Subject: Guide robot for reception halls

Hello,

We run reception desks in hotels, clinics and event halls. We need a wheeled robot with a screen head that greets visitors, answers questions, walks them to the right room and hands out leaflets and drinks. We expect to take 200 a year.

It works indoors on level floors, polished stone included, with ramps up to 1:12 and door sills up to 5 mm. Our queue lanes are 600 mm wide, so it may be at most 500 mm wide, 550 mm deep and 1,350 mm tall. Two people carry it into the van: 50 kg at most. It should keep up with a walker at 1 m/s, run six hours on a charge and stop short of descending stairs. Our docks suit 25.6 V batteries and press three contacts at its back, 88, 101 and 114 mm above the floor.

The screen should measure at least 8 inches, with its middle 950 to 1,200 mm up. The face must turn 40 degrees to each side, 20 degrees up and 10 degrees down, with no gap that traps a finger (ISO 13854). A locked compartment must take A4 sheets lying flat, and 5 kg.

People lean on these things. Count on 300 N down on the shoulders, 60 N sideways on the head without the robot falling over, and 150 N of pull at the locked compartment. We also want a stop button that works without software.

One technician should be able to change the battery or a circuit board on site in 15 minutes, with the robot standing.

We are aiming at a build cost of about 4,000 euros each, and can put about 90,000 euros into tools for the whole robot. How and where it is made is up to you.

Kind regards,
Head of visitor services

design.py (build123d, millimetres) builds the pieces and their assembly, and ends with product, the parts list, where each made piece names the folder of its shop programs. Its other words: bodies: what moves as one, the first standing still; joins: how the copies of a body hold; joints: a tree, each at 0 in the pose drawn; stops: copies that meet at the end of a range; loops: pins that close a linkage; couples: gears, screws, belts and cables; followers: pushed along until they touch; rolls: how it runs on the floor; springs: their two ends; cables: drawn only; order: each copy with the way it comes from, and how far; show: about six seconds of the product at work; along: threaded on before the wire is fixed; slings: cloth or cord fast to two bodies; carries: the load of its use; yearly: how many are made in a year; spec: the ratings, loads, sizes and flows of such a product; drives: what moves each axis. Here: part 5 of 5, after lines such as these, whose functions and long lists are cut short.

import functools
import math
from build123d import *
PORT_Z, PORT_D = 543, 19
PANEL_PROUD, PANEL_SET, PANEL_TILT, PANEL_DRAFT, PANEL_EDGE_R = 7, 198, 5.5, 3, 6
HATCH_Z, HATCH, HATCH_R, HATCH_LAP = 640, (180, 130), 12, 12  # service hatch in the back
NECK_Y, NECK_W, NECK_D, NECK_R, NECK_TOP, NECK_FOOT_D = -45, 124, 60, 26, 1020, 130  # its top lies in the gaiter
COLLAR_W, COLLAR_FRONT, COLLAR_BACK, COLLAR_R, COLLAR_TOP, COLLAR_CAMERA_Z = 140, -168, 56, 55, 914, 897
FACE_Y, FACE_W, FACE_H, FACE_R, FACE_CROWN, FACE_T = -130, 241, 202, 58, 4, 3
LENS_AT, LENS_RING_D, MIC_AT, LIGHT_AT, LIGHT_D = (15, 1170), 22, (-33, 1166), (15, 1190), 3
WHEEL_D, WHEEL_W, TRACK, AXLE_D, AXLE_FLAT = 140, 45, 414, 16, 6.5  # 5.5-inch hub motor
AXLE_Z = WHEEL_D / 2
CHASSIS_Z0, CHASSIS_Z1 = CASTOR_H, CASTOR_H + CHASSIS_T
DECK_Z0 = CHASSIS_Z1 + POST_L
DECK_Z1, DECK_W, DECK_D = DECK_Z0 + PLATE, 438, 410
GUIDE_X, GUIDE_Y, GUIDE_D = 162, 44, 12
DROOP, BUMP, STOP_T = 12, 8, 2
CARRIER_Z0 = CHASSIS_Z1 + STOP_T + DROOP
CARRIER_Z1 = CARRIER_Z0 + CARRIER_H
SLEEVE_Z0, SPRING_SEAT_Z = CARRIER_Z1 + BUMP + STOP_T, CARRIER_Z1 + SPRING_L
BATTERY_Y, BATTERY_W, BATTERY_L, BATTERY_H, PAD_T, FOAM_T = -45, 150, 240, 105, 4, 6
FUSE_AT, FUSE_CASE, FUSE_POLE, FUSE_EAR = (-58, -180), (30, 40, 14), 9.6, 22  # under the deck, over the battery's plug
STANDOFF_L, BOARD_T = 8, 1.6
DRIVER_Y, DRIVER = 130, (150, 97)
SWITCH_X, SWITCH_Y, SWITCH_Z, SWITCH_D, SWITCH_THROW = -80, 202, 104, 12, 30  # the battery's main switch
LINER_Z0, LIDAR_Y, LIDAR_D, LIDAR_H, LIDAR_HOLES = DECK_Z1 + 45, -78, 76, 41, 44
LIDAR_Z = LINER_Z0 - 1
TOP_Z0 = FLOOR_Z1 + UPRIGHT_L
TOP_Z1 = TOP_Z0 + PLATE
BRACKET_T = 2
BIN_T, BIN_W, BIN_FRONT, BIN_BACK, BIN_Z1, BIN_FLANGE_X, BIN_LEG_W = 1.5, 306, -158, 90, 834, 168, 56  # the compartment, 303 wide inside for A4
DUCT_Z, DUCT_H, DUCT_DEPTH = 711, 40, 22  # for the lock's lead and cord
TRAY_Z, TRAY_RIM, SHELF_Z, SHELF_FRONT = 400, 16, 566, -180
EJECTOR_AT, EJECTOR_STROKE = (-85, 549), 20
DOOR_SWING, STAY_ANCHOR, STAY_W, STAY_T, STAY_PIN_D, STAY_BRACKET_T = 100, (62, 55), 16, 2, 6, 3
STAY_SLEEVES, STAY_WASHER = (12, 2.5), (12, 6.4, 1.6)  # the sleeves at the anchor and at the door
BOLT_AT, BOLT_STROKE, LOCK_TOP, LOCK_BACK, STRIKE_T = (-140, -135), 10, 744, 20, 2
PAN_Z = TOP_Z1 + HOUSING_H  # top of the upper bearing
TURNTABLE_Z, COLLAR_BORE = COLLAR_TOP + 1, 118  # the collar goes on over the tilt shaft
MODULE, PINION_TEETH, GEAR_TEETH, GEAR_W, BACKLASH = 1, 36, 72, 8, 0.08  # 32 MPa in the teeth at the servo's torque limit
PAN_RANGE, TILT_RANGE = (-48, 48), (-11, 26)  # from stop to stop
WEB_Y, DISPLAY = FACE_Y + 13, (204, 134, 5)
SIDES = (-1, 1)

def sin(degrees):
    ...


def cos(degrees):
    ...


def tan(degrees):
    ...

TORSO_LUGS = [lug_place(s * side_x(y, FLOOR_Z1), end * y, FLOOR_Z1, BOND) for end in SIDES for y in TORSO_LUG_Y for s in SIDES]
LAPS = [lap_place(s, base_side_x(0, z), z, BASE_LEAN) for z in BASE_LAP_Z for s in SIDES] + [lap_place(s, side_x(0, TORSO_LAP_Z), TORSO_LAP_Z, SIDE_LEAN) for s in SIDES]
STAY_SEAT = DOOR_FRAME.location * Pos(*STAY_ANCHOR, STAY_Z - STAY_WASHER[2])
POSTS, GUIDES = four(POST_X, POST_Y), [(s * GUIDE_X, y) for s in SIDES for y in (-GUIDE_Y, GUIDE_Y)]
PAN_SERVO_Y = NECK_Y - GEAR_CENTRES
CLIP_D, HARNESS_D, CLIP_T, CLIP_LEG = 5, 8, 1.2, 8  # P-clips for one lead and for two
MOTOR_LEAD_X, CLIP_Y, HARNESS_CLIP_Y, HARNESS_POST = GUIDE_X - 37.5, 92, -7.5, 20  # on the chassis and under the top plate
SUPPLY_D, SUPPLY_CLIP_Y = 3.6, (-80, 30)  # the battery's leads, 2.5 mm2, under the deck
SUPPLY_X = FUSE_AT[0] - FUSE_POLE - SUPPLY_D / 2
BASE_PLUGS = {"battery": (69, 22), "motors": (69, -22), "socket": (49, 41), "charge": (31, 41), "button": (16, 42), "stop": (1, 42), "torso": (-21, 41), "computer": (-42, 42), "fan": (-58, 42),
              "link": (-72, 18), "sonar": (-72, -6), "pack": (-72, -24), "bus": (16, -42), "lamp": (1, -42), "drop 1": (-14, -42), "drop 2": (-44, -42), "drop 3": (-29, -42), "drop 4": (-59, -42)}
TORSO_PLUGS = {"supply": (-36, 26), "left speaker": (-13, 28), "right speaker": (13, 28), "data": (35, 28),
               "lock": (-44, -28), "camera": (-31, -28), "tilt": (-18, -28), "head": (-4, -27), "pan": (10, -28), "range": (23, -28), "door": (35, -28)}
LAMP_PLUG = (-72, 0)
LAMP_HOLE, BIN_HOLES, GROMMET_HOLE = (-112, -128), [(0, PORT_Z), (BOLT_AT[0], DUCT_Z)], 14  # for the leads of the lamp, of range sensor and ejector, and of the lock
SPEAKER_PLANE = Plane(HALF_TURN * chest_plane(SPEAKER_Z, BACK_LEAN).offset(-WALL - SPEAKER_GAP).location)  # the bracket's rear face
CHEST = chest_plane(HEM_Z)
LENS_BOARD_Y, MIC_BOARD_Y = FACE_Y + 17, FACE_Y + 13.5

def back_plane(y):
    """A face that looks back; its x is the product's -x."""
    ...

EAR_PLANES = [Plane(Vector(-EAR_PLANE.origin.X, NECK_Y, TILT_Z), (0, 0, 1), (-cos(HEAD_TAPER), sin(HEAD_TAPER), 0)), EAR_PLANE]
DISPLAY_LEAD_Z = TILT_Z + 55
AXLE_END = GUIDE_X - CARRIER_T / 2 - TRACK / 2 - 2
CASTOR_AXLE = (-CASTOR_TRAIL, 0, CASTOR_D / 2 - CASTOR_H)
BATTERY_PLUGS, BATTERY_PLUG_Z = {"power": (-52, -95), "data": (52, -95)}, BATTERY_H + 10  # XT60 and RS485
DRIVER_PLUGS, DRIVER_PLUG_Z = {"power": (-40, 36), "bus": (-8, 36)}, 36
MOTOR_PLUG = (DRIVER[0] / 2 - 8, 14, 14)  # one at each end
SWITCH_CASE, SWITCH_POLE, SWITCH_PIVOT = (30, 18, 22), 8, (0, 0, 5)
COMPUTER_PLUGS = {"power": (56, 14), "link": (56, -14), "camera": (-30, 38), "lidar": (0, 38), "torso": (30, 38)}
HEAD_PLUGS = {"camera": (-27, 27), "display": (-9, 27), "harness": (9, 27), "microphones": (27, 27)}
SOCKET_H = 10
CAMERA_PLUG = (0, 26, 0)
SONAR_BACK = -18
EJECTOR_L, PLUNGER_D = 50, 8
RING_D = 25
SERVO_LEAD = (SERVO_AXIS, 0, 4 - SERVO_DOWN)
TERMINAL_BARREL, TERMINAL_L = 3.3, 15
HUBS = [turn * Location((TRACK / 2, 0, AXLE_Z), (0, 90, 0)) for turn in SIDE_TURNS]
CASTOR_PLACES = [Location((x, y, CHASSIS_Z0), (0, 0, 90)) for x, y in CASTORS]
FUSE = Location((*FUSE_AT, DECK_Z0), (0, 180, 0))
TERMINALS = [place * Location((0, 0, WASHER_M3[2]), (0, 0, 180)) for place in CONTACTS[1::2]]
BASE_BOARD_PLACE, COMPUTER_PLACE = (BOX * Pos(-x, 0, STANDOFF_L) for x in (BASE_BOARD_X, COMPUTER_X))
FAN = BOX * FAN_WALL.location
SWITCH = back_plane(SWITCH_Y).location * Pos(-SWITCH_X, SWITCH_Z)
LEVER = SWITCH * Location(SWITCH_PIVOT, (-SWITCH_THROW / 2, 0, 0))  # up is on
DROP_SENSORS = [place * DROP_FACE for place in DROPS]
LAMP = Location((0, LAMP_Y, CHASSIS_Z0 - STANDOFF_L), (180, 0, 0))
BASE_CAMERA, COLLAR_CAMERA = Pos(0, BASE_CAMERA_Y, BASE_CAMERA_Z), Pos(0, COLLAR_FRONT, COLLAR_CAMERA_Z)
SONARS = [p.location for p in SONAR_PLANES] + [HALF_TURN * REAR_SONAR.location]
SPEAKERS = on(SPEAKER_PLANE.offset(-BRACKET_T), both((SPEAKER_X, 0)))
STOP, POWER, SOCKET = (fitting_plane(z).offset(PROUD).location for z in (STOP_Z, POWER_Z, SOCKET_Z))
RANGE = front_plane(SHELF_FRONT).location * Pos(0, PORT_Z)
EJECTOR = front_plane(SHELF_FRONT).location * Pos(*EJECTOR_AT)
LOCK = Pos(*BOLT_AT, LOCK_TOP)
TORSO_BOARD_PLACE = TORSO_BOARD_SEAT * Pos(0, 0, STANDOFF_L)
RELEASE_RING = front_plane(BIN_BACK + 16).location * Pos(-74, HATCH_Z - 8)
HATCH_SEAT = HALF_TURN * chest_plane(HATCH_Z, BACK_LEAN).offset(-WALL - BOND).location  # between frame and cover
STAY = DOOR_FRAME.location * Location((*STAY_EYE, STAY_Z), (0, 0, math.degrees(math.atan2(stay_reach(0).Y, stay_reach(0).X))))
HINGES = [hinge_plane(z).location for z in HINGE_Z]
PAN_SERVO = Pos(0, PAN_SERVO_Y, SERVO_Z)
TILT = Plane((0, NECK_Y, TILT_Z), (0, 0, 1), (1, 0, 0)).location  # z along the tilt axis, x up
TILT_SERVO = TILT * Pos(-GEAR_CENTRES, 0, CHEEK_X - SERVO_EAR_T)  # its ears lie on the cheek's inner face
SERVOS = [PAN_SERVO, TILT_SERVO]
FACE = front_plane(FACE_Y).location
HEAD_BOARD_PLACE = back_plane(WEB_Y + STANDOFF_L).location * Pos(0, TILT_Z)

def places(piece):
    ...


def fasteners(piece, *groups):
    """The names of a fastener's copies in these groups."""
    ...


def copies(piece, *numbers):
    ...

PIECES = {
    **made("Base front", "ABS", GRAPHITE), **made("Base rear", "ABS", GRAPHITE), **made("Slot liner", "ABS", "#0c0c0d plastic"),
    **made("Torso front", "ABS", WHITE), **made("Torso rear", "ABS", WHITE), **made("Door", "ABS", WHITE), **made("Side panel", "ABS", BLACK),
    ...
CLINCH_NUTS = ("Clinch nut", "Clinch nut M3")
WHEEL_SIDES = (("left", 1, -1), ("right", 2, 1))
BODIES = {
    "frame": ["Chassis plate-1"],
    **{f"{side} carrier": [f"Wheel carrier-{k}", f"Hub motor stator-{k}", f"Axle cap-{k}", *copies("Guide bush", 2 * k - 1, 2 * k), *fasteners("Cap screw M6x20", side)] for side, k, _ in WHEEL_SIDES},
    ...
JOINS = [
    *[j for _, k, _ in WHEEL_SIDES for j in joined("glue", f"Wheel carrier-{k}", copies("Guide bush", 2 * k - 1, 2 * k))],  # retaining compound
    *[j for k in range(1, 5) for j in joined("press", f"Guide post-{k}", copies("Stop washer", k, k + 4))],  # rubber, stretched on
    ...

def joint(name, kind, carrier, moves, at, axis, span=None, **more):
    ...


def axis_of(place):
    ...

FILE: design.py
JOINTS = [
    *[joint(f"{side} suspension", "slide", "frame", f"{side} carrier", (s * GUIDE_X, GUIDE_Y, CARRIER_Z0), (0, 0, 1), [-DROOP, BUMP], holds_by="load") for side, _, s in WHEEL_SIDES],  # the floor holds it against its springs
    *[joint(f"{side} wheel", "hinge", f"{side} carrier", f"{side} wheel", (s * TRACK / 2, 0, AXLE_Z), (1, 0, 0)) for side, _, s in WHEEL_SIDES],
    *[joint(f"swivel {k}", "hinge", "frame", f"castor {k}", place.position, (0, 0, 1)) for k, place in enumerate(CASTOR_PLACES, 1)],
    *[joint(f"castor wheel {k}", "hinge", f"castor {k}", f"castor wheel {k}", (place * Pos(CASTOR_AXLE)).position, (1, 0, 0)) for k, place in enumerate(CASTOR_PLACES, 1)],
    joint("pan", "hinge", "frame", "neck", (0, NECK_Y, PAN_Z), (0, 0, 1), list(PAN_RANGE)),
    joint("tilt", "hinge", "neck", "head", TILT.position, (-1, 0, 0), list(TILT_RANGE)),  # no brake: without power the head may nod until it rests on its stop
    joint("pan servo", "hinge", "frame", "pan servo", PAN_SERVO.position, (0, 0, 1)),
    joint("tilt servo", "hinge", "neck", "tilt servo", TILT_SERVO.position, (-1, 0, 0)),
    joint("bolt", "slide", "frame", "bolt", LOCK.position, (0, 0, -1), [0, BOLT_STROKE], holds_by=["Lock bolt-1", "Lock body-1"]),  # its own spring throws it
    joint("door", "hinge", "frame", "door", HINGES[0].position, axis_of(HINGES[0]), [0, DOOR_SWING], after={"bolt": BOLT_STROKE}, holds_by=["Lock bolt-1", "Strike-1"]),
    joint("stay", "hinge", "door", "stay", STAY.position, axis_of(STAY)),
    joint("ejector", "slide", "frame", "ejector", EJECTOR.position, axis_of(EJECTOR), [0, EJECTOR_STROKE]),
    joint("main switch", "hinge", "frame", "switch lever", LEVER.position, (-1, 0, 0), [0, SWITCH_THROW], holds_by=["Main switch lever-1", "Main switch body-1"]),
    joint("stop", "slide", "frame", "stop head", STOP.position, -axis_of(STOP), [0, 4], holds_by=["Stop button head-1", "Stop button body-1"]),  # a twist lets it out again
]

UP, DOWN, FRONT, BACK, LEFT, RIGHT = (0, 0, 1), (0, 0, -1), (0, -1, 0), (0, 1, 0), (-1, 0, 0), (1, 0, 0)


def put(names, way=None, travel=30):
    return {"put": [names] if isinstance(names, str) else names, **({"from": list(way), "travel": travel} if way is not None else {})}


def steered(names, *moves):
    """The moves lead from their place outward."""
    return {**put(names), "path": [list(move) for move in moves]}


def group(name, *steps):
    return {"group": name, "steps": list(steps)}

def screwed(piece, *groups):
    """A step for each way in which these fasteners go in."""
    ways = {}
    for name in fasteners(piece, *groups):
        ways.setdefault(tuple(round(v, 4) for v in axis_of(places(piece)[int(name.rpartition("-")[2]) - 1])), []).append(name)
    travel = 27 if "x25" in piece else 22 if "x20" in piece else 17 if "x16" in piece or "x14" in piece else 13
    return [put(names, way, travel) for way, names in ways.items()]


def wheel_module(side, k, s):
    posts = (2 * k - 1, 2 * k)
    return [
        *[group(f"post {n}", put(f"Guide post-{n}"), put(f"Stop washer-{n}", DOWN, 10)) for n in posts],
        *[group(f"sleeve {n}", put(f"Spring sleeve-{n}"), *[put(f"Ring nut-{m}", DOWN, 50) for m in (2 * n, 2 * n - 1)]) for n in posts],
        group(f"{side} wheel",
              put(f"Wheel carrier-{k}"), put(copies("Guide bush", *posts), DOWN, 60),
              put([f"Hub motor stator-{k}", f"Hub motor rotor-{k}", f"Tyre-{k}"], (s, 0, 0), 40), put(f"Axle cap-{k}", DOWN), *screwed("Cap screw M6x20", side),
              put([f"@post {n}" for n in posts], DOWN, 180), put(copies("Stop washer", *[n + 4 for n in posts]), UP, 110),
              put(copies("Wheel spring", *posts), UP, 120), put([f"@sleeve {n}" for n in posts], UP, 110)),
        put(f"@{side} wheel", UP, 100)]


def drop_unit(k):
    name = f"drop {k}"
    return group(name, put(f"Drop bracket-{k}"), put(f"Drop sensor-{k}", axis_of(DROP_SENSORS[k - 1]), 10), *screwed("Screw M3x10", name), *screwed("Lock nut M3", name))


def sonar_steps(*numbers):
    return [put(f"Ultrasonic sensor-{k}", -axis_of(SONARS[k - 1]), 12) for k in numbers]


def bonded(piece, spots, *numbers):
    return [put(f"{piece}-{k}", -Plane(spots[k - 1]).x_dir, 20) for k in numbers]


def side_panel(side, k, s):
    inside = [fasteners("Large washer", side), fasteners("Screw M4x30", side)] if s < 0 else [copies("Wall sleeve", 1, 2), fasteners("Large washer", side), fasteners("Screw M4x40", side)]
    return [group(f"{side} rib", put(f"Panel rib-{k}"), put(copies("Insert M4", 2 * k - 1, 2 * k), (-s, 0, 0), 12)),
            group(f"{side} panel", put(f"Side panel-{k}"), put(f"@{side} rib", (-s, 0, 0), 50)),
            put(f"@{side} panel", (s * cos(PANEL_TILT), 0, sin(PANEL_TILT)), 60), *[steered(names, (-s * 80, 0, 0), (0, 0, -40), (0, -300, 0)) for names in inside]]


def bearing(axis, k):
    return [f"{axis} bearing outer-{k}", f"{axis} bearing inner-{k}"]


def servo(axis, k, way):
    return [put([f"Servo case-{k}", f"Servo output-{k}"], way, 65), *screwed("Washer M3", axis), *screwed("Screw M3x10", axis), *screwed("Lock nut M3", axis),
            put(f"Servo pinion-{k}", axis_of(SERVOS[k - 1]), 12), *screwed("Screw M3x6", f"{axis} pinion")]


def clinched(sheet):
    """A sheet with its nuts pressed in."""
    return [put(sheet), *[step for nut in CLINCH_NUTS for step in screwed(nut, sheet)]]


HINGE_UP = axis_of(HINGES[0])
ORDER = [
    put("Chassis plate-1"), put("Ballast plate-1", DOWN), *screwed("Screw M6x14", "ballast"),
    *[put([f"Castor {part}-{k}" for part in ("plate", "fork", "wheel")], DOWN) for k in range(1, 5)], *screwed("Screw M6x20", "castor"), *screwed("Lock nut M6", "castor"),
    put("Chassis grommet-1", UP, 12), *screwed("Standoff M3x8", "lamp"), put("Lamp board-1", DOWN), *screwed("Screw M3x6", "lamp"),
    group("contacts", put("Contact block-1"), put(copies("Charging strip", 1, 2, 3), BACK, 10), put(copies("Contact sleeve", *range(1, 7)), FRONT, 20), *screwed("Brass washer", "strip"),
          *[put([f"Ring terminal-{k}", f"Terminal sleeve-{k}"], FRONT, 10) for k in (1, 2, 3)], *screwed("Spring washer", "strip"), *screwed("Screw M3x20", "strip")),
    put("@contacts", BACK), *screwed("Screw M4x16", "block"), group("strap", *clinched("Battery strap-1")), put("@strap", UP), *screwed("Screw M4x6", "strap"),
    put("Motor controller-1", UP), *screwed("Screw M4x8", "controller"),
    group("main switch", put("Switch bracket-1"), steered(["Main switch body-1", "Main switch lever-1"], (0, -11, 0), (0, -19, -5)), steered("Panel nut M12-1", (0, 8.5, 0), (0, 19, 5))),
    put("@main switch", UP), *screwed("Screw M4x6", "switch bracket"),
    *[group(f"lug {k}", *clinched(f"Base lug-{k}")) for k in range(1, 9)], put([f"@lug {k}" for k in range(1, 5)], UP), *screwed("Screw M4x6", "low lug"),
    *[step for side in WHEEL_SIDES for step in wheel_module(*side)], *screwed("Screw M6x14", "guide foot"), put(copies("Cable clip", 1, 2), UP), *screwed("Screw M4x6", "clip"),
    put(copies("Base post", 1, 2, 3, 4), UP), *screwed("Screw M5x16", "post foot"), put(fasteners("Hammer nut", "box"), UP, 120),
    group("lidar", put("Lidar bracket-1"), put("Lidar-1", UP), *screwed("Screw M3x6", "lidar")),
    group("deck", put("Deck plate-1"), put(copies("Riser", 1, 2, 3, 4), UP), *screwed("Screw M6x14", "riser foot"), put("@lidar", UP), *screwed("Screw M4x6", "lidar bracket"),
          put([f"@lug {k}" for k in range(5, 9)], UP), *screwed("Screw M4x6", "high lug"),
          *screwed("Standoff M4x45", "liner"), *screwed("Standoff M3x25", "camera"), put("Depth camera-1", DOWN), *screwed("Screw M3x8", "camera"),
          put(["Fuse holder-1", *copies("Harness clip", 1, 2)], DOWN), *screwed("Screw M4x6", "fuse", "supply")),
    put("@deck", UP, 60), *screwed("Screw M6x14", "guide top"), *screwed("Screw M5x16", "post top"), put("Slot liner-1", UP, 70), *screwed("Screw M4x10", "liner"),
    *[drop_unit(k) for k in range(1, 5)],
    group("torso frame", put("Floor plate-1"), put(copies("Upright", 1, 2), UP), *screwed("Screw M5x16", "upright foot"),
          put([f"@drop {k}" for k in range(1, 5)], UP), *screwed("Screw M4x6", "drop bracket"), put("Stay bracket-1", UP), *screwed("Screw M4x8", "stay bracket"),
          *[put(name, HINGE_UP, 14) for name in ("Anchor sleeve-1", "Friction washer-1", "Door stay-1", "Friction washer-2", "Stay spring-1")], *screwed("Large washer", "anchor"), *screwed("Screw M4x16", "anchor")),
    put("@torso frame", UP), *screwed("Screw M6x14", "riser top"),
    group("cheek 1", put("Idler cheek-1"), put(bearing("Tilt", 1), RIGHT, 12)),
    group("cheek 2", put("Neck cheek-1"), put(bearing("Tilt", 2), LEFT, 12), put("Stop pin-2", RIGHT, 12)),
    group("pan gear", put("Pan gear-1"), put("Stop pin-1", DOWN, 12)),
    group("neck", put("Tilt shaft-1"), put("@cheek 1", LEFT, 45), put("@cheek 2", RIGHT, 75), put("Neck shaft-1", DOWN), put("@pan gear", DOWN, 65), *screwed("Cap screw M4x25", "cheek"),
          put("Tilt gear-1", RIGHT, 35), put("Spring pin-1", BACK), *servo("tilt", 2, LEFT)),  # the mesh is tried in the open
    group("housing", put("Neck housing-1"), put(bearing("Pan", 1), DOWN, 20), put(bearing("Pan", 2), UP, 12)),
    group("pan drive", put("Servo bracket-1"), *servo("pan", 1, UP)),
    group("speakers", *clinched("Speaker bracket-1"), put(copies("Speaker", 1, 2), -SPEAKER_PLANE.z_dir, 20), *screwed("Screw M4x6", "speaker"), put(copies("Speaker gasket", 1, 2), SPEAKER_PLANE.z_dir, 10)),
    group("collar", put("Collar-1"), steered("Depth camera-2", (0, 12, 0), (0, 0, -70)), *screwed("Tapping screw", "collar camera")),
    group("top", put("Top plate-1"), put("@housing", UP), *screwed("Screw M4x12", "housing"), put("@speakers", DOWN), *screwed("Screw M4x10", "speaker bracket"),
          put("@neck", UP, 80), put("Circlip-1", DOWN, 12), put("@pan drive", DOWN, 75), *screwed("Screw M4x6", "servo bracket"), put("@collar", UP, 260), *screwed("Screw M4x8", "collar"),
          *screwed("Standoff M4x20", "harness"), put("Harness clip-3", DOWN), *screwed("Screw M4x8", "harness")),
    put("@top", UP), *screwed("Screw M5x16", "upright top"), put("Neck cover-1", UP, 185), *screwed("Screw M3x8", "neck cover"),
    group("gaiter", put("Gaiter frame-1"), put("Neck gaiter-1", UP)), put("@gaiter", UP, 110),  # cover and gaiter lift off again over the gear
    *[group(f"shoulder {k}", *clinched(f"Shoulder bracket-{k}")) for k in range(1, 5)], group("hatch frame", *clinched("Hatch frame-1")),
    group("torso rear", put("Torso rear-1"), *bonded("Torso lug", TORSO_LUGS, 5, 6, 7, 8), *bonded("Seam strip", LAPS, 5, 6), put(["@shoulder 3", "@shoulder 4"], DOWN), put("@hatch frame", -axis_of(HATCH_SEAT)),
          put(["Stop button body-1", "Stop button head-1"], axis_of(STOP), 35), put("Power button-1", axis_of(POWER), 35), put("Charge socket-1", axis_of(SOCKET)),
          put(copies("Panel nut M16", 1, 2, 3), -axis_of(STOP))),
    put("@torso rear", BACK, 230),
    group("torso front", put("Torso front-1"), *bonded("Torso lug", TORSO_LUGS, 1, 2, 3, 4), put(["@shoulder 1", "@shoulder 2"], DOWN), put(copies("Hinge leaf", 1, 2), LEFT), put("Hinge post-1", LEFT)),
    put("@torso front", FRONT, 230), *screwed("Large washer", "shoulder"), *screwed("Screw M4x10", "shoulder"),
    *[steered(fasteners(piece, "torso lug")[k - 1::2], (0, 0, 60), (-s * 60, 0, 0), (0, -400, 0)) for piece in ("Large washer", "Screw M4x8") for _, k, s in WHEEL_SIDES],
    group("buffer", put(["Door buffer-1", "Buffer stud-1"]), put("Nut M4-1", BACK, 12)),
    group("shelf", *clinched("Shelf-1")),
    group("compartment", put("Compartment-1"), steered(fasteners("Clinch nut M3", "Compartment-1"), (0, 12, 0), (0, 0, 40)), put(fasteners("Clinch standoff", "torso"), FRONT, 12),
          put("Compartment floor-1", DOWN), put("@shelf", FRONT, 260), put("Lock duct-1", RIGHT), put(copies("Wall grommet", 1, 2), RIGHT, 12),
          put(copies("Compartment grommet", 1, 2), BACK, 12), put("Range sensor-1", FRONT, 40), steered("Panel nut M18-1", (0, 35, 0), (0, 0, -60), (0, -120, 0)),
          put(["Ejector body-1", "Ejector plunger-1"], FRONT, 55), steered("Panel nut M16-4", (0, 55, 0), (0, 0, -60), (0, -140, 0)), put("@buffer", FRONT, 12), put("Nut M4-2", BACK, 12),
          put(["Lock body-1", "Lock bolt-1"], RIGHT), *screwed("Screw M4x6", "lock"), put("Release ring-1", BACK), put("Torso board-1", BACK), *screwed("Screw M3x6", "torso board")),
    steered("@compartment", (1, 0, 0), (0, -340, 0)), *[step for side in WHEEL_SIDES for step in side_panel(*side)],
    put(["Compartment roof-1", "Shelf underside-1"], FRONT, 320), *screwed("Washer M3", "roof", "underside"), *screwed("Screw M3x6", "roof", "underside"),
    put("Hatch cover-1", axis_of(HATCH_SEAT), 10), *screwed("Screw M4x8", "hatch"),  # once the torso board's leads are plugged in
    group("door frame", put("Door rail-1"), put(copies("Door stile", 1, 2), HINGE_UP), put("Door rail-2", HINGE_UP), *screwed("Rivet nut", "strike", "eye")),
    group("door", put("Door-1"), put(copies("Pocket window", 1, 2), -CHEST.z_dir), put("Port bezel-1", CHEST.z_dir, 10), put("@door frame", -CHEST.z_dir),
          put(copies("Hinge leaf", 3, 4), -CHEST.z_dir), put("Strike-1", HINGE_UP, 10), *screwed("Screw M4x14", "strike")),
    {"put": ["@door"], "from": list(CHEST.z_dir), "travel": 90, "aside": {"Lock bolt-1": [0, 0, -BOLT_STROKE]}}, put(copies("Hinge pin", 1, 2), HINGE_UP),
    *[steered(names, -50 * HINGE_UP, (0, -60, 0)) for names in ("Eye sleeve-1", fasteners("Large washer", "eye"), fasteners("Screw M4x14", "eye"))],
    group("head bracket", *clinched("Head bracket-1"), put(fasteners("Clinch standoff", "head"), FRONT, 12), put("Display pad-1", FRONT),
          put("Interface computer-1", BACK, 135), *screwed("Screw M3x6", "head board")),
    group("head", put("Head front-1"), put("Face plate-1", FRONT, 10), put("Lens ring-1", FRONT, 10), put("Lens window-1", FRONT, 10), put("Display-1", BACK),
          put(["Face camera-1", "Microphones-1"], BACK), *screwed("Tapping screw", "lens", "microphones"), put("@head bracket", BACK), *screwed("Tapping screw", "web")),
    put("@head", FRONT, 110), put("Shaft washer-1", LEFT, 10), put("Shaft washer-2", RIGHT, 10), *screwed("Screw M4x10", "tilt shaft"), *screwed("Tapping screw", "gaiter"),
    group("head back", put("Head back-1"), *[put(f"Ear-{k}", plane.z_dir, 10) for k, plane in enumerate(EAR_PLANES, 1)]),
    put("@head back", BACK, 185), put(fasteners("Screw M4x8", "head back"), BACK, 70),
    # Boards, plugs and fuses face the back, and the battery slides in from the front: each is reached on the standing robot with one base shell off.
    group("control box", put("Control box-1"), put(fasteners("Clinch standoff", "box"), FRONT, 12), put("Fan-1", RIGHT), *screwed("Screw M3x16", "fan"), *screwed("Lock nut M3", "fan")),
    steered("@control box", (0, 60, 0), (0, 0, 10), (0, 70, 0)), *screwed("Screw M4x6", "box"), put(["Base board-1", "Navigation computer-1"], BACK, 100), *screwed("Screw M3x6", "base board", "computer"),
    put("Battery-1", FRONT, 330), group("gate", put("Battery gate-1"), put("Battery pad-1", BACK, 10)), put("@gate", FRONT, 70), *screwed("Screw M4x8", "gate"),
    group("base rear", put("Base rear-1"), *bonded("Seam strip", LAPS, 1, 2, 3, 4), *sonar_steps(7)), put("@base rear", BACK, 260),
    group("base front", put("Base front-1"), *sonar_steps(1, 2, 3, 4, 5, 6)), put("@base front", FRONT, 260),
    *screwed("Cover washer", "base"), *screwed("Cover screw", "base"),
]


def cable(d, finish, *route, body="frame"):
    """Straight runs between corners that are bent at four diameters. Before a corner, (body, radius) makes it the free loop that leads over to that body."""
    points, loops = [], {}
    for item in route:
        if isinstance(item, tuple) and isinstance(item[0], str):
            loops[len(points)] = item
        else:
            points.append(Vector(item))
    runs = [(b - a).normalized() for a, b in zip(points, points[1:])]
    through = [(body, points[0], runs[0])]
    for k in range(1, len(runs)):
        beyond, radius = loops.get(k, (body, 4 * d))
        reach = radius * tan(runs[k - 1].get_angle(runs[k]) / 2) or radius
        through += [(body, points[k] - runs[k - 1] * reach, runs[k - 1]), (beyond, points[k] + runs[k] * reach, runs[k])]
        body = beyond
    through.append((body, points[-1], runs[-1]))
    return {"d": d, "finish": finish + " rubber", "through": [[on_body, [round(v, 2) for v in at], [round(v, 4) for v in way]] for on_body, at, way in through]}


def leaving(place, at, way, run):
    """A terminal on a placed piece, and the first corner of its lead."""
    return [(place * Pos(Vector(at) + Vector(way) * k)).position for k in (0, run)]


def socket(place, at, lane):
    """From a corner at y = lane into a socket that faces the back."""
    end = (place * Pos(*at)).position
    return [Vector(end.X, lane, end.Z), end]


def beside(points, dx=0, dz=0):
    return [Vector(p) + (dx, 0, dz) for p in points]


POLE, MOTOR_POLE = 3.6, 2.85  # half the pitch of the battery's XT60 and of the motors' Mega-Fit
HARNESS_LANE, SUPPLY_LANE = (z - CLIP_T - HARNESS_D / 2 for z in (TOP_Z0 - HARNESS_POST, DECK_Z0))
CLIP_LANE, DROP_LANE, SONAR_LANE, SHOULDER_LANE = CHASSIS_Z1 + CLIP_T + CLIP_D / 2, TRAY_Z - 12, DECK_Z1 + 14, TOP_Z1 + 24
BATTERY, DRIVER_PLACE = Pos(0, BATTERY_Y, CHASSIS_Z1), Pos(0, DRIVER_Y, CHASSIS_Z1)


def base_plug(name, lane):
    return socket(BASE_BOARD_PLACE, (*BASE_PLUGS[name], BOARD_T), lane)


def computer_plug(name, lane):
    return socket(COMPUTER_PLACE, (*COMPUTER_PLUGS[name], SOCKET_H), lane)


def torso_plug(name, lane):
    return socket(TORSO_BOARD_PLACE, (*TORSO_PLUGS[name], BOARD_T), lane)


def battery_lead(name, run, dx=0):
    return beside(leaving(BATTERY, (*BATTERY_PLUGS[name], BATTERY_PLUG_Z), UP, run), dx)


def fuse_lead(side, run):
    return leaving(FUSE, (-side * FUSE_POLE, FUSE_CASE[1] / 2, DECK_Z0 - SUPPLY_LANE), BACK, run)


def driver_lead(name, run, dx=0):
    return beside(leaving(DRIVER_PLACE, (*DRIVER_PLUGS[name], DRIVER_PLUG_Z), UP, run), dx)


def switch_lead(side, run):
    return leaving(SWITCH, (-side * SWITCH_POLE, 0, -BRACKET_T - SWITCH_CASE[2]), DOWN, run)


def lock_lead(dz, lane):
    """From the lock's back along its duct and through the back wall."""
    return [(BOLT_AT[0], y, DUCT_Z + dz) for y in (BOLT_AT[1] + LOCK_BACK, lane)]


def head_plug(name, run):
    return leaving(HEAD_BOARD_PLACE, (*HEAD_PLUGS[name], SOCKET_H), UP, run)[::-1]


def sonar_lead(number, pin, run=22):
    return leaving(SONARS[number - 1], (6 * pin, 0, SONAR_BACK), DOWN, run)


def at_level(z, plug):
    """Along at that height, then up or down to a plug."""
    return [Vector(plug[0].X, plug[0].Y, z), *plug]


def down_the_back(x, y, top, level, plug):
    """From a corner over the floor plate's window, through the liner and over the deck's rear edge."""
    return [(x, y, top), (x, y, level), *at_level(level, plug)]


def drop_lead(k, *via):
    plug, start, lane = base_plug(f"drop {k}", 194), leaving(DROP_SENSORS[k - 1], (0, 0, 18), UP, 9), DROP_LANE - 4 * (k > 2)
    return cable(2.5, "grey", *start, *[(x, y, lane) for x, y in via], *down_the_back(plug[0].X, 114, lane, DECK_Z1 + 7, plug))


# Supply rails, all:
#   25.6 V: battery -> 25 A fuse over its plug -> main switch -> base board, 20 A fuse. The charging strips and the charge socket feed it through diodes, 3 A. Its minus meets the frame at one screw of that board, and the compartment at one of the torso board.
#   25.6 V motors, 8 A rated, 22 A for seconds: base board's changeover relay -> motor controller. The relay closes only after 10 ohm have filled the controller's capacitors.
#   25.6 V logic, 5 A fuse: the base board's converters and, by the torso harness, the torso board's.
#   Base board, 12 V 3 A: navigation computer (which gives the lidar and the base camera 5 V), fan, lamp. 5 V 3 A: its microcontroller, ultrasonic and drop sensors.
#   Torso board, 12 V 3 A: interface computer (which feeds display, face camera and microphones), lock, range sensor. 7 V 3 A: both servos, 1.3 A each at their limit.
#   Torso board, 5 V 3 A: its microcontroller, amplifier, collar camera.
# Stop, interlock and power button:
#   The stop button's first contact cuts the relay's coil, the precharge and the servos' 7 V, its second the motor controller's enable wire; neither needs the microcontroller.
#   The microcontroller reads the motor bus: if that stays up with the relay out, it reports a welded contact and does not arm again.
#   With the relay out, a transistor behind its break contact eases 0.235 ohm across the controller's supply: through the bridges' diodes that brakes both wheels to a creep.
#   It lets go about 10 s after the robot is switched off, so that it can be wheeled. As usual with such hub motors there is no holding brake: it works on level floors.
#   The charging lead's plug ties its third pin to minus, which holds the relay out.
#   The power button's input switches the base board's 12 V, and with it the sensors and the torso board. Only the base board's microcontroller stays awake.
# Drivers and inputs:
#   Hub motors, with their Hall sensors and encoders: the motor controller's two channels, by the motor leads; it is commanded by CAN.
#   While the robot stands on a level floor, each wheel is held with 0.7 N m at most, so that it gives way to a slow pull.
#   Pan servo and tilt servo, with their encoders: the torso board's serial bus, by a lead each. Their zero is taught at the stops.
#   Lock and speakers: the torso board's transistor and amplifier. Range sensor and door switch: its inputs.
#   Drop sensors, dock sense: inputs of the base board. Ultrasonic sensors and the battery's gauge: its RS485 line. Fan and lamp: its transistors.
#   On each board, two sockets are alike only if their pins are.
CABLES = [
    cable(SUPPLY_D, "red", battery_lead("power", 0, POLE)[0], *fuse_lead(1, BATTERY_Y + BATTERY_PLUGS["power"][1] - FUSE_AT[1] - FUSE_CASE[1] / 2)[::-1]),
    cable(SUPPLY_D, "red", *fuse_lead(-1, 250), (-72, 96, SWITCH_Z + 8), (-72, 150, SWITCH_Z + 8), *switch_lead(1, 12)[::-1]),
    cable(SUPPLY_D, "red", *switch_lead(-1, 16), (-125, 162, SWITCH_Z), (-125, 190, 150), *beside(base_plug("battery", 184), POLE)),
    cable(SUPPLY_D, "black", *battery_lead("power", 20, -POLE), *[(SUPPLY_X - SUPPLY_D / 2, y, SUPPLY_LANE) for y in (-115, 56)], (-110, 98, 215), (-110, 98, 112), (-110, 150, 112), (-154, 184, 112), *beside(base_plug("battery", 190), -POLE)),
    cable(2.5, "grey", *battery_lead("data", 52), (20, 100, 243), *at_level(243, base_plug("pack", 184))),
    *[cable(SUPPLY_D, colour, *driver_lead("power", 18.5 - 2.5 * s, -POLE * s), (-110, 174 - 4 * s, 130.5 - 2.5 * s), *beside(base_plug("motors", 168 - 4 * s), MOTOR_POLE * s)) for s, colour in ((-1, "black"), (1, "red"))],
    cable(3, "grey", *driver_lead("bus", 40), (-70, 160, 150), *base_plug("bus", 156)),
    *[cable(CLIP_D, "black", *leaving(HUBS[k - 1], (0, 0, AXLE_END), DOWN, TRACK / 2 + AXLE_END - MOTOR_LEAD_X), ("frame", 31), (s * MOTOR_LEAD_X, 0, 160), (s * MOTOR_LEAD_X, 62, 160),
            (s * MOTOR_LEAD_X, 62, CLIP_LANE), (s * MOTOR_LEAD_X, 104, CLIP_LANE), *leaving(DRIVER_PLACE, (s * MOTOR_PLUG[0], *MOTOR_PLUG[1:]), (s, 0, 0), 26)[::-1], body=f"{side} carrier") for side, k, s in WHEEL_SIDES],
    *[cable(2.5, colour, *leaving(place, (9, 0, TERMINAL_BARREL / 2), RIGHT, 39 - 4 * k), (18 - 4 * k, 204 - 3 * k, 146 - 4 * k), *beside(base_plug("charge", 204 - 3 * k), 4 * (k - 1)))
      for k, (place, colour) in enumerate(zip(TERMINALS, ("black", "yellow", "red")))],
    drop_lead(1, (-130, -80), (-100, 80)), drop_lead(2, (130, -80), (100, 98), (-10, 98)), drop_lead(3, (-134, 90), (-68, 90)), drop_lead(4, (134, 90), (100, 102)),
    cable(2.5, "black", *leaving(LAMP, (*LAMP_PLUG, BOARD_T + 2), FRONT, 20), (*LAMP_HOLE, 58), (*LAMP_HOLE, 118), (-96, -80, 118), (-96, 110, 118), (-96, 150, 118), *base_plug("lamp", 150)),
    *[cable(1.4, colour, *beside(leaving(FAN, (10, -20, 5), FRONT, 14), dz=1.25 * s), *beside(base_plug("fan", 160 - s), 1.25 * s)) for s, colour in ((-1, "red"), (1, "black"))],
    cable(3.5, "red", *base_plug("computer", 154)[::-1], *computer_plug("power", 154)),
    cable(3, "grey", *base_plug("link", 152)[::-1], *computer_plug("link", 152)),
    cable(3.5, "black", *leaving(BASE_CAMERA, CAMERA_PLUG, BACK, 30), (100, -60, 246), (100, 110, 246), *at_level(246, computer_plug("camera", 162))),
    cable(4, "black", (0, LIDAR_Y, LIDAR_Z - 5), (0, LIDAR_Y, SONAR_LANE), (0, -20, SONAR_LANE), (85, 100, SONAR_LANE), *at_level(SONAR_LANE, computer_plug("lidar", 176))),
    cable(2.5, "grey", *base_plug("sonar", 170)[::-1], (-3, 170, SONAR_LANE), (-3, 100, SONAR_LANE), (-90, -30, SONAR_LANE), *sonar_lead(3, -1)[::-1]),
    *[cable(2.5, "grey", *sonar_lead(a, pin_a, 16), *via, *sonar_lead(b, pin_b, 16)[::-1]) for a, pin_a, via, b, pin_b in (
        (3, 1, [], 2, -1), (2, 1, [], 1, -1), (1, 1, [], 4, -1), (4, 1, [], 5, 1), (5, -1, [], 6, -1), (6, 1, [(142, 100, SONAR_LANE), (142, 186, SONAR_LANE + 8)], 7, -1))],
    cable(3.5, "yellow", *leaving(STOP, (0, 0, -28), DOWN, 18), (138, 112, 520), (110, 156, 440), *down_the_back(-50, 144, 420, 280, base_plug("stop", 182))),
    cable(2.5, "black", *leaving(POWER, (0, 0, -26), DOWN, 14), (146, 122, 510), (116, 164, 448), *down_the_back(-58, 145, 430, 284, base_plug("button", 182))),
    cable(4, "red", *leaving(SOCKET, (0, 0, -18), DOWN, 26), (80, 170, 462), *down_the_back(-66, 141, 442, 288, base_plug("socket", 180))),
    cable(6, "black", *torso_plug("supply", 134)[::-1], *down_the_back(-36, 134, 400, 286, base_plug("torso", 184))[1:]),
    cable(5, "blue", *torso_plug("data", 132)[::-1], *down_the_back(35, 132, 400, 288, computer_plug("torso", 176))[1:]),
    *[cable(2.5, "black", *leaving(place, (22.5 * way, 0, -24), (way, 0, 0), 13), (-80 * way, 134, HATCH_Z), *at_level(HATCH_Z, torso_plug(f"{side} speaker", 122)))
      for place, way, side in zip(SPEAKERS, SIDES, ("right", "left"))],
    cable(3, "black", *lock_lead(2, 118), *torso_plug("lock", 124)),
    cable(1.5, "red", *lock_lead(-2.5, BIN_BACK + 16), *leaving(RELEASE_RING, (0, RING_D / 2, 0), BACK, 27)[::-1]),  # the lock's release cord
    cable(3, "grey", *leaving(RANGE, (0, 0, -28), DOWN, 300), *torso_plug("range", 146)),
    cable(2.5, "black", *leaving(EJECTOR, (0, 0, -EJECTOR_L), DOWN, 20), *[(0, y, PORT_Z + 3) for y in (40, 136)], (35, 154, 640), *torso_plug("door", 150)),
    cable(3.5, "black", *leaving(COLLAR_CAMERA, CAMERA_PLUG, BACK, 16), (-52, -118, COLLAR_CAMERA_Z), (-52, -10, SHOULDER_LANE), (-24, 30, SHOULDER_LANE),
          (-24, 106, SHOULDER_LANE), (-31, 106, 740), *torso_plug("camera", 128)),
    cable(2.5, "black", *leaving(PAN_SERVO, SERVO_LEAD, RIGHT, 13), (26, PAN_SERVO_Y, HARNESS_LANE), (26, 106, HARNESS_LANE), (10, 106, 740), *torso_plug("pan", 122)),
    cable(CLIP_D, "black", *torso_plug("head", 134)[::-1], (1.3, 112, HARNESS_LANE), (1.3, NECK_Y, HARNESS_LANE), ("neck", 30), (1.3, NECK_Y, TOP_Z1 + 34), (1.3, NECK_Y, TURNTABLE_Z + 15),
          (-4, NECK_Y + 19, 975), (-4, NECK_Y + 21, 1040), ("head", 42), *head_plug("harness", 82)),
    cable(2.5, "black", *torso_plug("tilt", 122)[::-1], (-2.6, 108, HARNESS_LANE), (-2.6, NECK_Y, HARNESS_LANE), ("neck", 30), (-2.6, NECK_Y, TOP_Z1 + 34), (-2.6, NECK_Y, TURNTABLE_Z + 15),
          (-7, NECK_Y - 20.5, 975), (-7, NECK_Y - 20.5, 1040), *leaving(TILT_SERVO, SERVO_LEAD, RIGHT, 14)[::-1]),
    cable(3, "black", *leaving(back_plane(LENS_BOARD_Y + BOARD_T).location, (-LENS_AT[0], LENS_AT[1], 0), UP, 26), *head_plug("camera", 14), body="head"),
    cable(3.5, "black", *leaving(back_plane(MIC_BOARD_Y + BOARD_T).location, (-MIC_AT[0] - 3, MIC_AT[1], 0), UP, 31), *head_plug("microphones", 15), body="head"),
    cable(3, "black", *leaving(FACE, (0, DISPLAY_LEAD_Z, -FACE_T - DISPLAY[2]), DOWN, 35.5), *head_plug("display", 12.5), body="head"),
]

product = {
    "name": "Reception guide robot with screen head",
    "yearly": 200,
    "pieces": PIECES,
    "bodies": BODIES,
    "joins": JOINS,
    "joints": JOINTS,
    "stops": [
        *[{"joint": f"{side} suspension", "at": at, "between": pair} for side, k, _ in WHEEL_SIDES
          for at, pair in ((-DROOP, [f"Guide bush-{2 * k}", f"Stop washer-{2 * k}"]), (BUMP, [f"Wheel carrier-{k}", f"Stop washer-{2 * k + 4}"]))],
        *[{"joint": "pan", "at": at, "between": ["Stop pin-1", "Neck housing-1"]} for at in PAN_RANGE], *[{"joint": "tilt", "at": at, "between": ["Tilt gear-1", "Stop pin-2"]} for at in TILT_RANGE],
        {"joint": "door", "at": 0, "between": ["Door-1", "Door buffer-1"]}, {"joint": "door", "at": DOOR_SWING, "between": ["Door stay-1", "Anchor sleeve-1"]}],
    "springs": [{"copy": f"Wheel spring-{k}", "from": ["frame", [x, y, SPRING_SEAT_Z]], "to": ["left carrier" if x < 0 else "right carrier", [x, y, CARRIER_Z1]]} for k, (x, y) in enumerate(GUIDES, 1)],
    "loops": [{"between": ["stay", "frame"], "type": "slot", "along": list(Plane(STAY).x_dir), "at": list((STAY_SEAT * Pos(0, 0, STAY_WASHER[2] + STAY_T / 2)).position), "axis": list(HINGE_UP)}],
    "followers": [{"joint": "ejector", "between": ["Ejector plunger-1", "Door-1"], "toward": 1}],  # it pushes the unlocked door out by a finger's width
    "slings": [["Neck gaiter-1", "neck", "head"]],
    "couples": [{"follows": f"{axis} servo", "drive": axis, "ratio": -GEAR_TEETH / PINION_TEETH, "between": [f"Servo pinion-{k}", f"{axis.title()} gear-1"]} for k, axis in ((1, "pan"), (2, "tilt"))],
    "drives": [
        *[{"joint": f"{side} wheel", "by": [f"Hub motor stator-{k}", f"Hub motor rotor-{k}"], "rated": 3, "peak": 8, "speed": 990} for side, k, _ in WHEEL_SIDES],
        {"joint": "pan", "by": ["Servo case-1", "Servo output-1"], "rated": 2, "peak": 4, "speed": 60},
        {"joint": "tilt", "by": ["Servo case-2", "Servo output-2"], "rated": 2, "peak": 4, "speed": 30},
        {"joint": "bolt", "by": ["Lock body-1", "Lock bolt-1"], "rated": 5, "peak": 8, "speed": 100}],
    "rolls": {"along": list(FRONT), "wheels": [[f"{side} wheel", f"Tyre-{k}"] for side, k, _ in WHEEL_SIDES] + [[f"castor wheel {k}", f"Castor wheel-{k}"] for k in range(1, 5)]},  # it also steers, by the wheels' difference, and the castors swing round to trail
    "cables": CABLES,
    "order": ORDER,
    "carries": [{"on": ["Shelf-1"], "newtons": 50}],
    "show": [
        {"light": True, "seconds": 0.3}, {"move": {"roll": 450}, "seconds": 1.6},
        {"move": {"pan": 40, "tilt": 22}, "seconds": 0.9}, {"move": {"pan": -40, "tilt": 10}, "seconds": 1.2}, {"move": {"pan": 0, "tilt": -10}, "seconds": 0.7},
        {"move": {"bolt": BOLT_STROKE, "tilt": 12}, "seconds": 0.4}, {"move": {"door": 90}, "seconds": 1},
        {"move": {"door": 0}, "seconds": 0.8}, {"move": {"bolt": 0, "tilt": 0}, "seconds": 0.3}, {"move": {"roll": 0}, "seconds": 1.2}],
    "spec": {"size": [498, 486, 1208], "grams": 48000, "volts": 25.6, "watts": 55, "run_hours": 6,
             "loads": [{"on": "Top plate-1", "newtons": 300, "way": list(DOWN)},  # a visitor leans on its shoulders
                       {"on": "Head bracket-1", "newtons": 60, "way": list(RIGHT)},  # or on its head
                       {"on": "Strike-1", "newtons": 150, "way": list(FRONT)}]},  # a pull at the locked door
}
